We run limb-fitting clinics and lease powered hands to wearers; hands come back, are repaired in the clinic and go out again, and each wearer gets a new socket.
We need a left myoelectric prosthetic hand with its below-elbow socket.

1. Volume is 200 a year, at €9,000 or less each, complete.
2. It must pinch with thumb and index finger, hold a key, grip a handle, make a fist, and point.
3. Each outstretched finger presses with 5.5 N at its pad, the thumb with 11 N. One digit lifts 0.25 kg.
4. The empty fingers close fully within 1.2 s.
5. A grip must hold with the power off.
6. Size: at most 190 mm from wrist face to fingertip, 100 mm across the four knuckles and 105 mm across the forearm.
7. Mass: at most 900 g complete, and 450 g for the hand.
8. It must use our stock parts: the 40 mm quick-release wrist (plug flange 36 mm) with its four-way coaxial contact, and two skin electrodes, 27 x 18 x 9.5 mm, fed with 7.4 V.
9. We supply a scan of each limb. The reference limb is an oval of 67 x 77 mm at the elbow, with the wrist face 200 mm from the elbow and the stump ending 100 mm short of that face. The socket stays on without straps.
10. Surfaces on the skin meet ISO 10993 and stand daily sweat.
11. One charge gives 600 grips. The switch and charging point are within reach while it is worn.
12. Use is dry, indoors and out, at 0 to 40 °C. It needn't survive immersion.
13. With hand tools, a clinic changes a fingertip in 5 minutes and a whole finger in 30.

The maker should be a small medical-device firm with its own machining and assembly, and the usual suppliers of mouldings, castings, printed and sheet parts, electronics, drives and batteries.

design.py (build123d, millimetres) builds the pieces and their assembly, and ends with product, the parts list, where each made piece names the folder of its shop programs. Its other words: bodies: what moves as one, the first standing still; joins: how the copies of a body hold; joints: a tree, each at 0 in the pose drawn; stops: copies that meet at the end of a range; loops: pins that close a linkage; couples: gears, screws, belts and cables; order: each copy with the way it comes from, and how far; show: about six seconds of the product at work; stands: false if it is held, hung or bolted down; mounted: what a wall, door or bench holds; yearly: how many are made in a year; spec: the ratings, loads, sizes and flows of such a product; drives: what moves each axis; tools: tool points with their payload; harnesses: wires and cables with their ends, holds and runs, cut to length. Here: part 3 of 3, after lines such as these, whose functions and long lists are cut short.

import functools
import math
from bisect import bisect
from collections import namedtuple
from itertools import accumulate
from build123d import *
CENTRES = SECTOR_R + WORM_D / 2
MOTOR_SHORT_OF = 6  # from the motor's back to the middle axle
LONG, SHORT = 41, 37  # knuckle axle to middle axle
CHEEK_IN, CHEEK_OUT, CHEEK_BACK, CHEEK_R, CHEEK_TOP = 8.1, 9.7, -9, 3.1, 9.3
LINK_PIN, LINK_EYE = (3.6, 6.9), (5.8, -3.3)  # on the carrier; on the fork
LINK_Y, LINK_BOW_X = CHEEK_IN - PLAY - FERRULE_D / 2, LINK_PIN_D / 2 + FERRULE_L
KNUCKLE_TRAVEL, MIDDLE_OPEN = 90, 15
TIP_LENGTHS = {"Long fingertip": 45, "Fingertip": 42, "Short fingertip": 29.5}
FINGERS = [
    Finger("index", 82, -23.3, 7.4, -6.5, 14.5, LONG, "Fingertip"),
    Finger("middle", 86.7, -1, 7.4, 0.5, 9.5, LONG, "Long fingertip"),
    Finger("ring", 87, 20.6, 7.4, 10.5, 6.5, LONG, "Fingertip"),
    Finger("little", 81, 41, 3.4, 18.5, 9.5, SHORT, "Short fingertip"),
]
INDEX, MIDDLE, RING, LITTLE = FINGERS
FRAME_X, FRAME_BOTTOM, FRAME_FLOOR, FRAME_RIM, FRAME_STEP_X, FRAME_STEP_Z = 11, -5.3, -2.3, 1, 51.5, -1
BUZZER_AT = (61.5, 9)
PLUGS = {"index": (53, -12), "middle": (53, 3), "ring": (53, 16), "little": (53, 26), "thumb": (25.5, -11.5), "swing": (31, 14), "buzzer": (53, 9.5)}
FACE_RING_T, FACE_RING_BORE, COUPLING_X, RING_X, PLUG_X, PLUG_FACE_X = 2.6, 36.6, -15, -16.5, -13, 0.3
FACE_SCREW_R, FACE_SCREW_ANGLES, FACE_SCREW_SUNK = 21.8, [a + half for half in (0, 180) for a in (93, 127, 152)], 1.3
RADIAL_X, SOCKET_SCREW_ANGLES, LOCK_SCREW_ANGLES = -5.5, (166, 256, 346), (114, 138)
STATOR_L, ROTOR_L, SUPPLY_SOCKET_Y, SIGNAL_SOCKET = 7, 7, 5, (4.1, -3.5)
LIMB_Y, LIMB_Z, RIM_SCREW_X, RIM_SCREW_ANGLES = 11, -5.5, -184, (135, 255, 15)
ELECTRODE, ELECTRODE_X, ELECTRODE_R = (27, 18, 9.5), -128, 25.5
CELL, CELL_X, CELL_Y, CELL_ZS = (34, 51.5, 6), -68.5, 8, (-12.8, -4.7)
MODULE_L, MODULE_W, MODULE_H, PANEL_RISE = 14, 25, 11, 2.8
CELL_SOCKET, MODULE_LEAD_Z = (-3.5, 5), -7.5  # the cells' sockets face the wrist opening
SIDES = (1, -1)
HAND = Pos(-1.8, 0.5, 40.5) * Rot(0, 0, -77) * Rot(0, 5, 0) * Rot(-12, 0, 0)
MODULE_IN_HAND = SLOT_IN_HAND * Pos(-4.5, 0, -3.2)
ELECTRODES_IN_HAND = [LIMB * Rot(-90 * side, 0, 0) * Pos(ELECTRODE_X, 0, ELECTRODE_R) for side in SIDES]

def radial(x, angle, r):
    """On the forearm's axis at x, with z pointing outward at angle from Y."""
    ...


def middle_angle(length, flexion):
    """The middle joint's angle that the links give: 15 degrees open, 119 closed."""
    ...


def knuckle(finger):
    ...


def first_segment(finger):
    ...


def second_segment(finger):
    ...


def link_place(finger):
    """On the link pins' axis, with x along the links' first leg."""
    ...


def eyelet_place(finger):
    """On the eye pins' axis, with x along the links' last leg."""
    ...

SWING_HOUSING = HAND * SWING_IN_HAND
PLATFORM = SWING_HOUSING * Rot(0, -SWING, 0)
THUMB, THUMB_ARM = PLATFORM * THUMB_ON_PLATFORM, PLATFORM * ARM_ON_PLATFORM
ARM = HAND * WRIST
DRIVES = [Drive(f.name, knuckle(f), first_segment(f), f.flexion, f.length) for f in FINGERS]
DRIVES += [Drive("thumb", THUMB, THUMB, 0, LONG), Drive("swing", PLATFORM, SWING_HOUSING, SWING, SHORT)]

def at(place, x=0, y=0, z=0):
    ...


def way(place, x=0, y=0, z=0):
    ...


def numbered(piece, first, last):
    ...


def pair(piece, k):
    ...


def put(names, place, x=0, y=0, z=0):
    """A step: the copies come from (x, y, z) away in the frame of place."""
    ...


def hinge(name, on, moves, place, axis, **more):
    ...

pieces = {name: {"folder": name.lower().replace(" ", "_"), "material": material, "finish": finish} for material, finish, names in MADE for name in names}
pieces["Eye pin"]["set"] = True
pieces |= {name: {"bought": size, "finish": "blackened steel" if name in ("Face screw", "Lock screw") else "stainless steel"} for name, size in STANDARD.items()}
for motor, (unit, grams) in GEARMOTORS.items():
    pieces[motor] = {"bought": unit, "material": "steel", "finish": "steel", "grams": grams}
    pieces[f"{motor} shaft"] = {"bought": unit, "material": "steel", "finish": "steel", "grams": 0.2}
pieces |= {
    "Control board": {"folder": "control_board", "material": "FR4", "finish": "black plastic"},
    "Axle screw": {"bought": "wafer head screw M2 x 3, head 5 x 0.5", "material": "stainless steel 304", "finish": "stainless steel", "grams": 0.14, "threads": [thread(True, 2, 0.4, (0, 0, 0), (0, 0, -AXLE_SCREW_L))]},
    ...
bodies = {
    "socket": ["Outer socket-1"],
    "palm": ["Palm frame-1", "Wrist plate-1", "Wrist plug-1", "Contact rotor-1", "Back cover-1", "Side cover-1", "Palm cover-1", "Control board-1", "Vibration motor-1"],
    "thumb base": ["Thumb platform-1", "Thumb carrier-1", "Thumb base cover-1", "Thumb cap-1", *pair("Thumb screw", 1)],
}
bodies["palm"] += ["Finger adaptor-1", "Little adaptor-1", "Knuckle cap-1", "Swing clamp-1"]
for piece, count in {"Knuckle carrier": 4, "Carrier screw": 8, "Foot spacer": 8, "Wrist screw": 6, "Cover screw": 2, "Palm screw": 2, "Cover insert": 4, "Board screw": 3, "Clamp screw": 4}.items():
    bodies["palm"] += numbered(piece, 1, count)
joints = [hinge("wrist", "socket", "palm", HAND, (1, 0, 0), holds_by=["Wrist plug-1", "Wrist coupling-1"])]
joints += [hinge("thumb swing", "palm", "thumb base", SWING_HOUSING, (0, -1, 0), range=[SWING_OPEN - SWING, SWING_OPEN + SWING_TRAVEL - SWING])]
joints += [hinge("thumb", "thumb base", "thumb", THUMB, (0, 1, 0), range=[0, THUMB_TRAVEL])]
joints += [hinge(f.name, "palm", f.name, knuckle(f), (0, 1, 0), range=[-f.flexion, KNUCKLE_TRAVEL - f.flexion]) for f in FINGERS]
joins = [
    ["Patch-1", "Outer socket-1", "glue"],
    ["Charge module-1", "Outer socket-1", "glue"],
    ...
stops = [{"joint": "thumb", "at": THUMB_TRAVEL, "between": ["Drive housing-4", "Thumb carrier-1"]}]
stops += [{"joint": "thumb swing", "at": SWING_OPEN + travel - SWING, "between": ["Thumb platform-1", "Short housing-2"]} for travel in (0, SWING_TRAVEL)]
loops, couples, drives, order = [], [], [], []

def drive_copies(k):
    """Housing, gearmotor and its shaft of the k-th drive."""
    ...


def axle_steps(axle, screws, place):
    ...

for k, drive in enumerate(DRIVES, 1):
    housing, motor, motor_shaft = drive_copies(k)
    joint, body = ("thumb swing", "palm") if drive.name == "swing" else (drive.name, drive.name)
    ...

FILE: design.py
for k, finger in enumerate(FINGERS, 1):
    name, tip_body, first, second = finger.name, f"{finger.name} tip", first_segment(finger), second_segment(finger)
    housing, small = drive_copies(k)[0], finger.length == SHORT
    fork, sleeve, links = ("Short fork-1", "Short sleeve-1", pair("Short link", 1)) if small else (f"Fork-{k}", f"Finger sleeve-{k}", pair("Spring link", k))
    tip = f"{finger.tip}-{sum(f.tip == finger.tip for f in FINGERS[:k])}"
    bodies["palm"] += [f"Sector-{k}", f"Axle-{k}", *pair("Axle screw", k)]
    bodies[name] += [f"Slide lid-{k}", sleeve, f"Middle bush-{k}"]
    bodies[tip_body] = [fork, tip, f"Axle-{k + 4}", *pair("Axle screw", k + 4), *pair("Eye pin", k)]
    bend = [middle_angle(finger.length, end) - middle_angle(finger.length, finger.flexion) for end in (0, KNUCKLE_TRAVEL)]
    joints.append(hinge(f"{name} middle joint", name, tip_body, second, (0, 1, 0), range=bend))
    joins += [[part, housing, "press"] for part in (sleeve, f"Middle bush-{k}")] + [[pin, fork, "stake"] for pin in pair("Eye pin", k)] + [[tip, fork, "snap"]]
    stops.append({"joint": name, "at": KNUCKLE_TRAVEL - finger.flexion, "between": [housing, f"Knuckle carrier-{k}"]})
    steps = [{"put": [f"Knuckle carrier-{k}"]}]
    for side, label, link, pin, ferrule, eyelet in zip(SIDES, ("outer", "inner"), links, pair("Link pin", k), pair("Ferrule", k), pair("Eyelet", k)):
        body = f"{name} {label} link"
        bodies[body] = [link, pin, ferrule, eyelet]
        joints.append(hinge(body, "palm", body, link_place(finger) * Pos(0, side * CHEEK_IN, 0), (0, 1, 0)))
        loops.append({"between": [body, tip_body], "at": at(second, LINK_EYE[0], side * LINK_Y, LINK_EYE[1]), "axis": way(second, y=1)})
        joins += [[ferrule, link, "crimp"], [pin, link, "weld"]]  # the wire's tail is laser-welded to the back of the pin, while the carrier is still empty
        joins.append([eyelet, link, "weld"])  # laser-welded through on the bench, along both edges of the slot
        order.append({"group": body, "steps": [{"put": [link]}, put(eyelet, eyelet_place(finger), x=5), put(ferrule, link_place(finger), x=-10)]})
        steps += [put(pin, first, y=8 * side), put(f"@{body}", link_place(finger), x=15)]
    steps += [put(f"Sector-{k}", knuckle(finger), x=15), put(f"@{name} drive", knuckle(finger), z=20)]
    steps += axle_steps(f"Axle-{k}", pair("Axle screw", k), first) + [put(f"Slide lid-{k}", first, x=20), put(f"Middle bush-{k}", first, y=18)]
    steps += [put(sleeve, first, x=45), put(fork, second, z=20), *axle_steps(f"Axle-{k + 4}", pair("Axle screw", k + 4), first)]
    steps += [*[put(pin, first, y=-4 * side) for pin, side in zip(pair("Eye pin", k), SIDES)], put(tip, second, x=30)]
    order.append({"group": f"{name} finger", "steps": steps})

bodies["thumb base"] += ["Sector-5", "Sector-6", *pair("Thumb axle", 1), *numbered("Axle screw", 17, 20)]
bodies["thumb"] += ["Thumb core-1", "Core pin-1", "Thumb sleeve-1"]

thumb_steps = [{"put": ["Thumb carrier-1"]}, put("Sector-5", THUMB, x=15), put("@thumb drive", THUMB, z=25), *axle_steps("Thumb axle-1", pair("Axle screw", 9), THUMB)]
thumb_steps += [put("Thumb core-1", THUMB, x=20), put("Core pin-1", THUMB, y=20), put("Thumb sleeve-1", THUMB, x=65), put("Thumb cap-1", THUMB, y=10)]
swing_steps = [{"put": ["Thumb platform-1"]}, put("Sector-6", PLATFORM, x=15), put("@swing drive", SWING_HOUSING, z=20), *axle_steps("Thumb axle-2", pair("Axle screw", 10), PLATFORM)]
swing_steps += [put("Thumb base cover-1", THUMB, x=30), put("@thumb", THUMB, x=25), put(pair("Thumb screw", 1), THUMB, z=20)]
hand_steps = [
    {"put": ["Palm frame-1"]},
    put("Wrist plate-1", HAND, x=-20),
    put(pair("Wrist screw", 1), HAND, x=-20),
    put("@plug", HAND, x=-20),
    *[{"put": pair("Wrist screw", k), "path": [way(HAND, x=18), way(HAND, z=15 * side)]} for k, side in zip((2, 3), SIDES)],
    put(["Finger adaptor-1", "Little adaptor-1", "Vibration motor-1"], HAND, z=15),
    *[step for k, f in enumerate(FINGERS, 1) for step in (put(f"@{f.name} finger", HAND, z=50), put(pair("Foot spacer", k), HAND, z=20), put(pair("Carrier screw", k), HAND, z=20))],
    put("Knuckle cap-1", knuckle(INDEX), y=-10),
    put("@thumb unit", HAND, z=-30),
    put("Swing clamp-1", HAND, z=-25),
    put(numbered("Clamp screw", 1, 4), HAND, z=20),
    put("Control board-1", HAND, z=30),
    put(numbered("Board screw", 1, 3), HAND, z=20),
    put("@side cover", HAND, y=-25),
    put("@back cover", HAND, z=40),
    put("Palm cover-1", HAND, z=-60),
    put(pair("Cover screw", 1) + pair("Palm screw", 1), HAND, z=-35),
]

order += [
    {"group": "thumb", "steps": thumb_steps},
    {"group": "thumb unit", "steps": swing_steps},
    {"group": "plug", "steps": [{"put": ["Wrist plug-1"]}, put("Contact rotor-1", HAND, x=-15)]},
    {"group": "back cover", "steps": [{"put": ["Back cover-1"]}, put(numbered("Cover insert", 1, 3), HAND, z=-10)]},
    {"group": "side cover", "steps": [{"put": ["Side cover-1"]}, put("Cover insert-4", HAND, z=-20)]},
    {"group": "hand", "steps": hand_steps},
    {"group": "coupling", "steps": [{"put": ["Wrist coupling-1"]}, put("Contact stator-1", HAND, x=-15)]},
    {"group": "liner", "steps": [
        {"put": ["Inner socket-1"]},
        *[put(f"Rim insert-{k}", HAND * radial(0, a, 0), z=10) for k, a in enumerate(RIM_SCREW_ANGLES, 1)],
        *[put(f"{piece}-{k}", HAND * place, z=15) for k, place in enumerate(ELECTRODES_IN_HAND, 1) for piece in ("Electrode mount", "Electrode")],
        put(pair("Cell", 1), HAND, y=60),
    ]},
    {"put": ["Outer socket-1"]},
    {"put": ["Charge module-1"], "path": [way(HAND * MODULE_IN_HAND, z=-14), way(HAND, x=-40, z=-14), way(HAND, x=-180)]},
    put("Wrist ring-1", HAND, x=25),
    *[put(f"Ring screw-{k}", HAND * radial(0, a, 0), z=15) for k, a in enumerate(SOCKET_SCREW_ANGLES, 1)],
    put("@liner", HAND, x=-170),
    *[put(name, HAND * radial(0, a, 0), z=15) for name, a in zip(["Long rim screw-1", *pair("Rim screw", 1)], RIM_SCREW_ANGLES)],
    put("@coupling", HAND, x=30),
    put("Face ring-1", HAND, x=15),
    put(numbered("Face screw", 1, len(FACE_SCREW_ANGLES)), HAND, x=15),
    *[put(f"Lock screw-{k}", HAND * radial(0, a, 0), z=15) for k, a in enumerate(LOCK_SCREW_ANGLES, 1)],
    put("Patch-1", HAND, y=5, z=15),
    put("@hand", HAND, x=30),
]

# ---- Wiring ----
# 7.4 V: two cells in series, through the charge module's switch and 4 A fuse and the wrist contact to J1. The switch stops all drives.
#   Four gearmotors take 0.35 A and two 0.25 A at rated torque, 0.67 and 0.5 A at most: bridges U3 to U5 (1.5 A), sockets J2 to J7.
#   All at their limits take 3.8 A with the rest, over two contacts a pole at J1. The controller cuts stalled digits; its watchdog puts the bridges to sleep.
#   Two electrodes take 1 mA each at the wrist contact, behind its 0.1 A fuse; their signals pass it to J1 and the controller U2.
# 3.3 V, 0.25 A: regulator U1, for the controller and, through Q1 and J8, the vibration motor (0.07 A).
#   J8 has three ways, the third empty, and the gearmotors' sockets two, so their plugs can't change places.
# There are no brakes and no encoders: the worms hold, and the shunts sense the grip and each drive's metal stops at both ends.
#   From the stops the controller reckons the travel by voltage, current and time.

SUPPLY_NETS, SUPPLY_AMPS = ["VBAT", "GND"], 3.8
WRIST_WIRES = [("VBAT", "red")] * 2 + [("GND", "black")] * 2 + [("EMG1", "white"), ("EMG2", "yellow")]
LEAD_Y, LEAD_Z, LEAD_TAPE_X, LEAD_TAPE_SHORT_OF = 5.45, 3.5, 13, 14
STATOR_BACK = COUPLING_X - STATOR_L
FREE_LENGTHS = {"index": 55, "middle": 60, "ring": 60, "little": 58, "thumb": 110}  # from the last tape over the knuckle


def lead_nets(motor):
    return ["+3V3", "BUZZER"] if motor == "buzzer" else [f"{motor.upper()}_{pole}" for pole in "AB"]


def wire_end(copy, by, place, where, out, row, **more):
    return {"on": copy, "by": by, "at": at(place, *where), "out": way(place, *out), "row": way(place, *row), **more}


def tape(copy, place, where):
    return {"by": "tape", "on": copy, "at": at(place, *where), "along": way(place, x=1)}


def two_wires(nets, start, end, size, amps, plus="red"):
    return [[net, f"{start}.{pin}", f"{end}.{pin}", f"{size} {colour}", amps] for pin, (net, colour) in enumerate(zip(nets, (plus, "black")), 1)]


def motor_leads(name, after, motor, run, holds=None, amps=0.35):
    plug = {"board": "Control board-1", "ref": f"J{list(PLUGS).index(name) + 2}", "after": "Board screw-3", "keyed": "each lead reaches its own socket, and bears its number"}
    wires = two_wires(lead_nets(name), "motor", "plug", "AWG32 flex", amps, "grey")
    return {"name": f"{name.capitalize()} leads", "after": after, "ends": {"motor": motor, "plug": plug}, "holds": holds or {}, "runs": [["motor", *run, "plug"]], "wires": wires}


harnesses = []
for k, drive in enumerate(DRIVES, 1):
    housing, motor, _ = drive_copies(k)
    place, back, taped = drive.housing, drive.length - MOTOR_SHORT_OF, drive.length - LEAD_TAPE_SHORT_OF
    if drive.name == "swing":
        tabs = wire_end(motor, "solder", place, (back, 0, CENTRES + 2), (1, 0, 0), (0, 1, 0), pitch=1.5)
        harnesses.append(motor_leads("swing", "Board screw-3", tabs, [35, at(HAND, 28, 23, -2), at(HAND, 30, 20, 12)]))
        continue
    tabs = wire_end(motor, "solder", place, (back + 0.8, -1, CENTRES + 0.9), (0, 0.8, -0.6), (0, 0.6, 0.8), pitch=1.5)
    holds = {"front": tape(housing, place, (taped, LEAD_Y, LEAD_Z)), "rear": tape(housing, place, (LEAD_TAPE_X, LEAD_Y, LEAD_Z))}
    run = [15, at(place, back, 4.4, 4.4), "front", taped - LEAD_TAPE_X, "rear", FREE_LENGTHS[drive.name], at(place, 0, LEAD_Y, 3.9), at(drive.carrier, CHEEK_BACK, LEAD_Y, 4.4)]
    if drive.name == "thumb":
        run += [at(PLATFORM, -8.5, 9.5, 7.5), at(HAND, 17, -17, -6), at(HAND, 20, -14, 11)]
    harnesses.append(motor_leads(drive.name, f"Cap screw-{k}", tabs, run, holds))

buzzer = wire_end("Vibration motor-1", "lead", HAND, (BUZZER_AT[0], BUZZER_AT[1] + 4, FRAME_RIM + 1.5), (0, 1, 0), (1, 0, 0), pitch=0.8)
harnesses.append(motor_leads("buzzer", "Board screw-3", buzzer, [26, at(HAND, 60, 15, 10), at(HAND, 55, 11, 14)], amps=0.07))
harnesses.append({
    "name": "Wrist leads",
    "after": "Board screw-3",
    "ends": {"rotor": wire_end("Contact rotor-1", "lead", ARM, (0, 0, PLUG_X + ROTOR_L), (0, 0, 1), (-1, 0, 0), pitch=1.2), "plug": {"board": "Control board-1", "ref": "J1"}},
    "runs": [["rotor", 28, "plug"]],
    "wires": [[net, f"rotor.{pin}", f"plug.{pin}", f"AWG26 silicone {colour}", SUPPLY_AMPS / 2 if net in SUPPLY_NETS else 0.001] for pin, (net, colour) in enumerate(WRIST_WIRES, 1)],
})
CHARGER = HAND * MODULE_IN_HAND
harnesses.append({
    "name": "Supply leads",
    "after": "Charge module-1",
    "ends": {
        "module": wire_end("Charge module-1", "lead", CHARGER, (-MODULE_L / 2, 0, MODULE_LEAD_Z), (-1, 0, 0), (0, 1, 0), pitch=1.5),
        "stator": wire_end("Contact stator-1", "Nano-Fit 1x2", ARM, (0, SUPPLY_SOCKET_Y, STATOR_BACK), (0, 0, -1), (1, 0, 0)),
    },
    "runs": [["module", 70, at(HAND, -46, -4, 20), at(HAND, -44, -13, 9), "stator"]],
    "wires": two_wires(SUPPLY_NETS, "module", "stator", "AWG24 silicone", SUPPLY_AMPS),
})
for k, (side, z, electrode) in enumerate(zip(SIDES, CELL_ZS, ELECTRODES_IN_HAND), 1):
    cell_end = (CELL_X + 6 * side, CELL_Y + CELL[1] / 2, z + CELL[2] / 2)
    harnesses.append({
        "name": f"Cell leads {k}",
        "after": "@liner",
        "ends": {
            "cell": wire_end(f"Cell-{k}", "lead", HAND, cell_end, (0, 1, 0), (1, 0, 0), pitch=1.5),
            "module": wire_end("Charge module-1", "Nano-Fit 1x2", CHARGER, (CELL_SOCKET[0], side * CELL_SOCKET[1], -MODULE_H), (0, 0, -1), (0, 1, 0), keyed="either cell suits either socket"),
        },
        "runs": [["cell", 85 - 8 * side, at(HAND, CELL_X + 20, 30, z + 3), at(HAND, -38, 10 + 4 * side, z + 7), "module"]],
        "wires": two_wires([f"CELL{k}+", f"CELL{k}-"], "cell", "module", "AWG24 silicone", SUPPLY_AMPS),
    })
    socket_at = (side * SIGNAL_SOCKET[0], SIGNAL_SOCKET[1], STATOR_BACK)
    harnesses.append({
        "name": f"Electrode cable {k}",
        "after": f"Electrode-{k}",
        "ends": {
            "electrode": wire_end(f"Electrode-{k}", "mould", HAND * electrode, (ELECTRODE[0] / 2, 0, 7.4), (1, 0, 0), (0, 1, 0)),
            "stator": wire_end("Contact stator-1", "JST ZH 3", ARM, socket_at, (0, 0, -1), (1, 0, 0), keyed="marked open and close"),
        },
        "holds": {"tape": tape("Inner socket-1", HAND, (CELL_X, CELL_Y - 2 + 14 * side, CELL_ZS[0] - 2.5))},
        "runs": [["electrode", 58, "tape", 82, at(HAND, -44, 20 * side, -18), "stator"]],
        "cables": [{"kind": "3x0.05 screened cable", "d": 1.8, "from": "electrode", "to": "stator", "cores": [[net, str(pin), str(pin), colour, 0.001] for pin, (net, colour) in enumerate(zip(("VBAT", f"EMG{k}", "GND"), ("red", "white", "black")), 1)]}],
    })

OPEN = {f.name: 1 - f.flexion for f in FINGERS}
FIST = {f.name: 88 - f.flexion for f in FINGERS}
TIPS = ["Fingertip-1", "Long fingertip-1", "Fingertip-2", "Short fingertip-1"]
PADS = [{"on": tip, "at": at(second_segment(f), TIP_LENGTHS[f.tip] - 8, 0, -7)} for tip, f in zip(TIPS, FINGERS)]
THUMB_PAD = {"on": "Thumb sleeve-1", "at": at(THUMB, 56, 0, -3.9)}

product = {
    "name": "Myoelectric prosthetic hand with socket",
    "yearly": 200,
    "pieces": pieces,
    "bodies": bodies,
    "joins": joins,
    "joints": joints,
    "stops": stops,
    "loops": loops,
    "couples": couples,
    "drives": drives,
    "tools": [{**pad, "payload_kg": 0.25} for pad in (*PADS, THUMB_PAD)],
    "harnesses": harnesses,
    "order": order,
    "stands": False,
    "mounted": ["Inner socket-1"],  # the wearer's forearm holds it
    "show": [
        {"move": {"wrist": -110, "thumb swing": 36, **OPEN}, "seconds": 1.1},
        {"move": {"index": 24, "thumb": 75}, "seconds": 0.9},  # precision grip
        {"move": {**dict.fromkeys(OPEN, 36), "thumb": 45, "thumb swing": 0}, "seconds": 0.7},
        {"move": {"thumb": 75}, "seconds": 0.5},  # key grip
        {"move": {**OPEN, "thumb": 15, "thumb swing": 70}, "seconds": 0.7},
        {"move": {**dict.fromkeys(OPEN, 32), "thumb": 52}, "seconds": 0.7},  # power grip
        {"move": {**FIST, "thumb swing": 0}, "seconds": 0.9},  # fist
        {"move": {"index": OPEN["index"]}, "seconds": 1},  # pointing
        {"move": {"wrist": 0, "thumb": 0, **dict.fromkeys(OPEN, 0)}, "seconds": 1.2},
    ],
    "spec": {
        "grams": 800,  # an estimate: hand 400 g, socket with cells 400 g
        "volts": 7.4,
        "loads": [  # the grip at peak torque, with the digits stretched out
            *[{**pad, "newtons": 5.5, "way": way(second_segment(f), z=1)} for pad, f in zip(PADS, FINGERS)],
            {**THUMB_PAD, "newtons": 11, "way": way(THUMB, z=1)},
        ],
    },
}
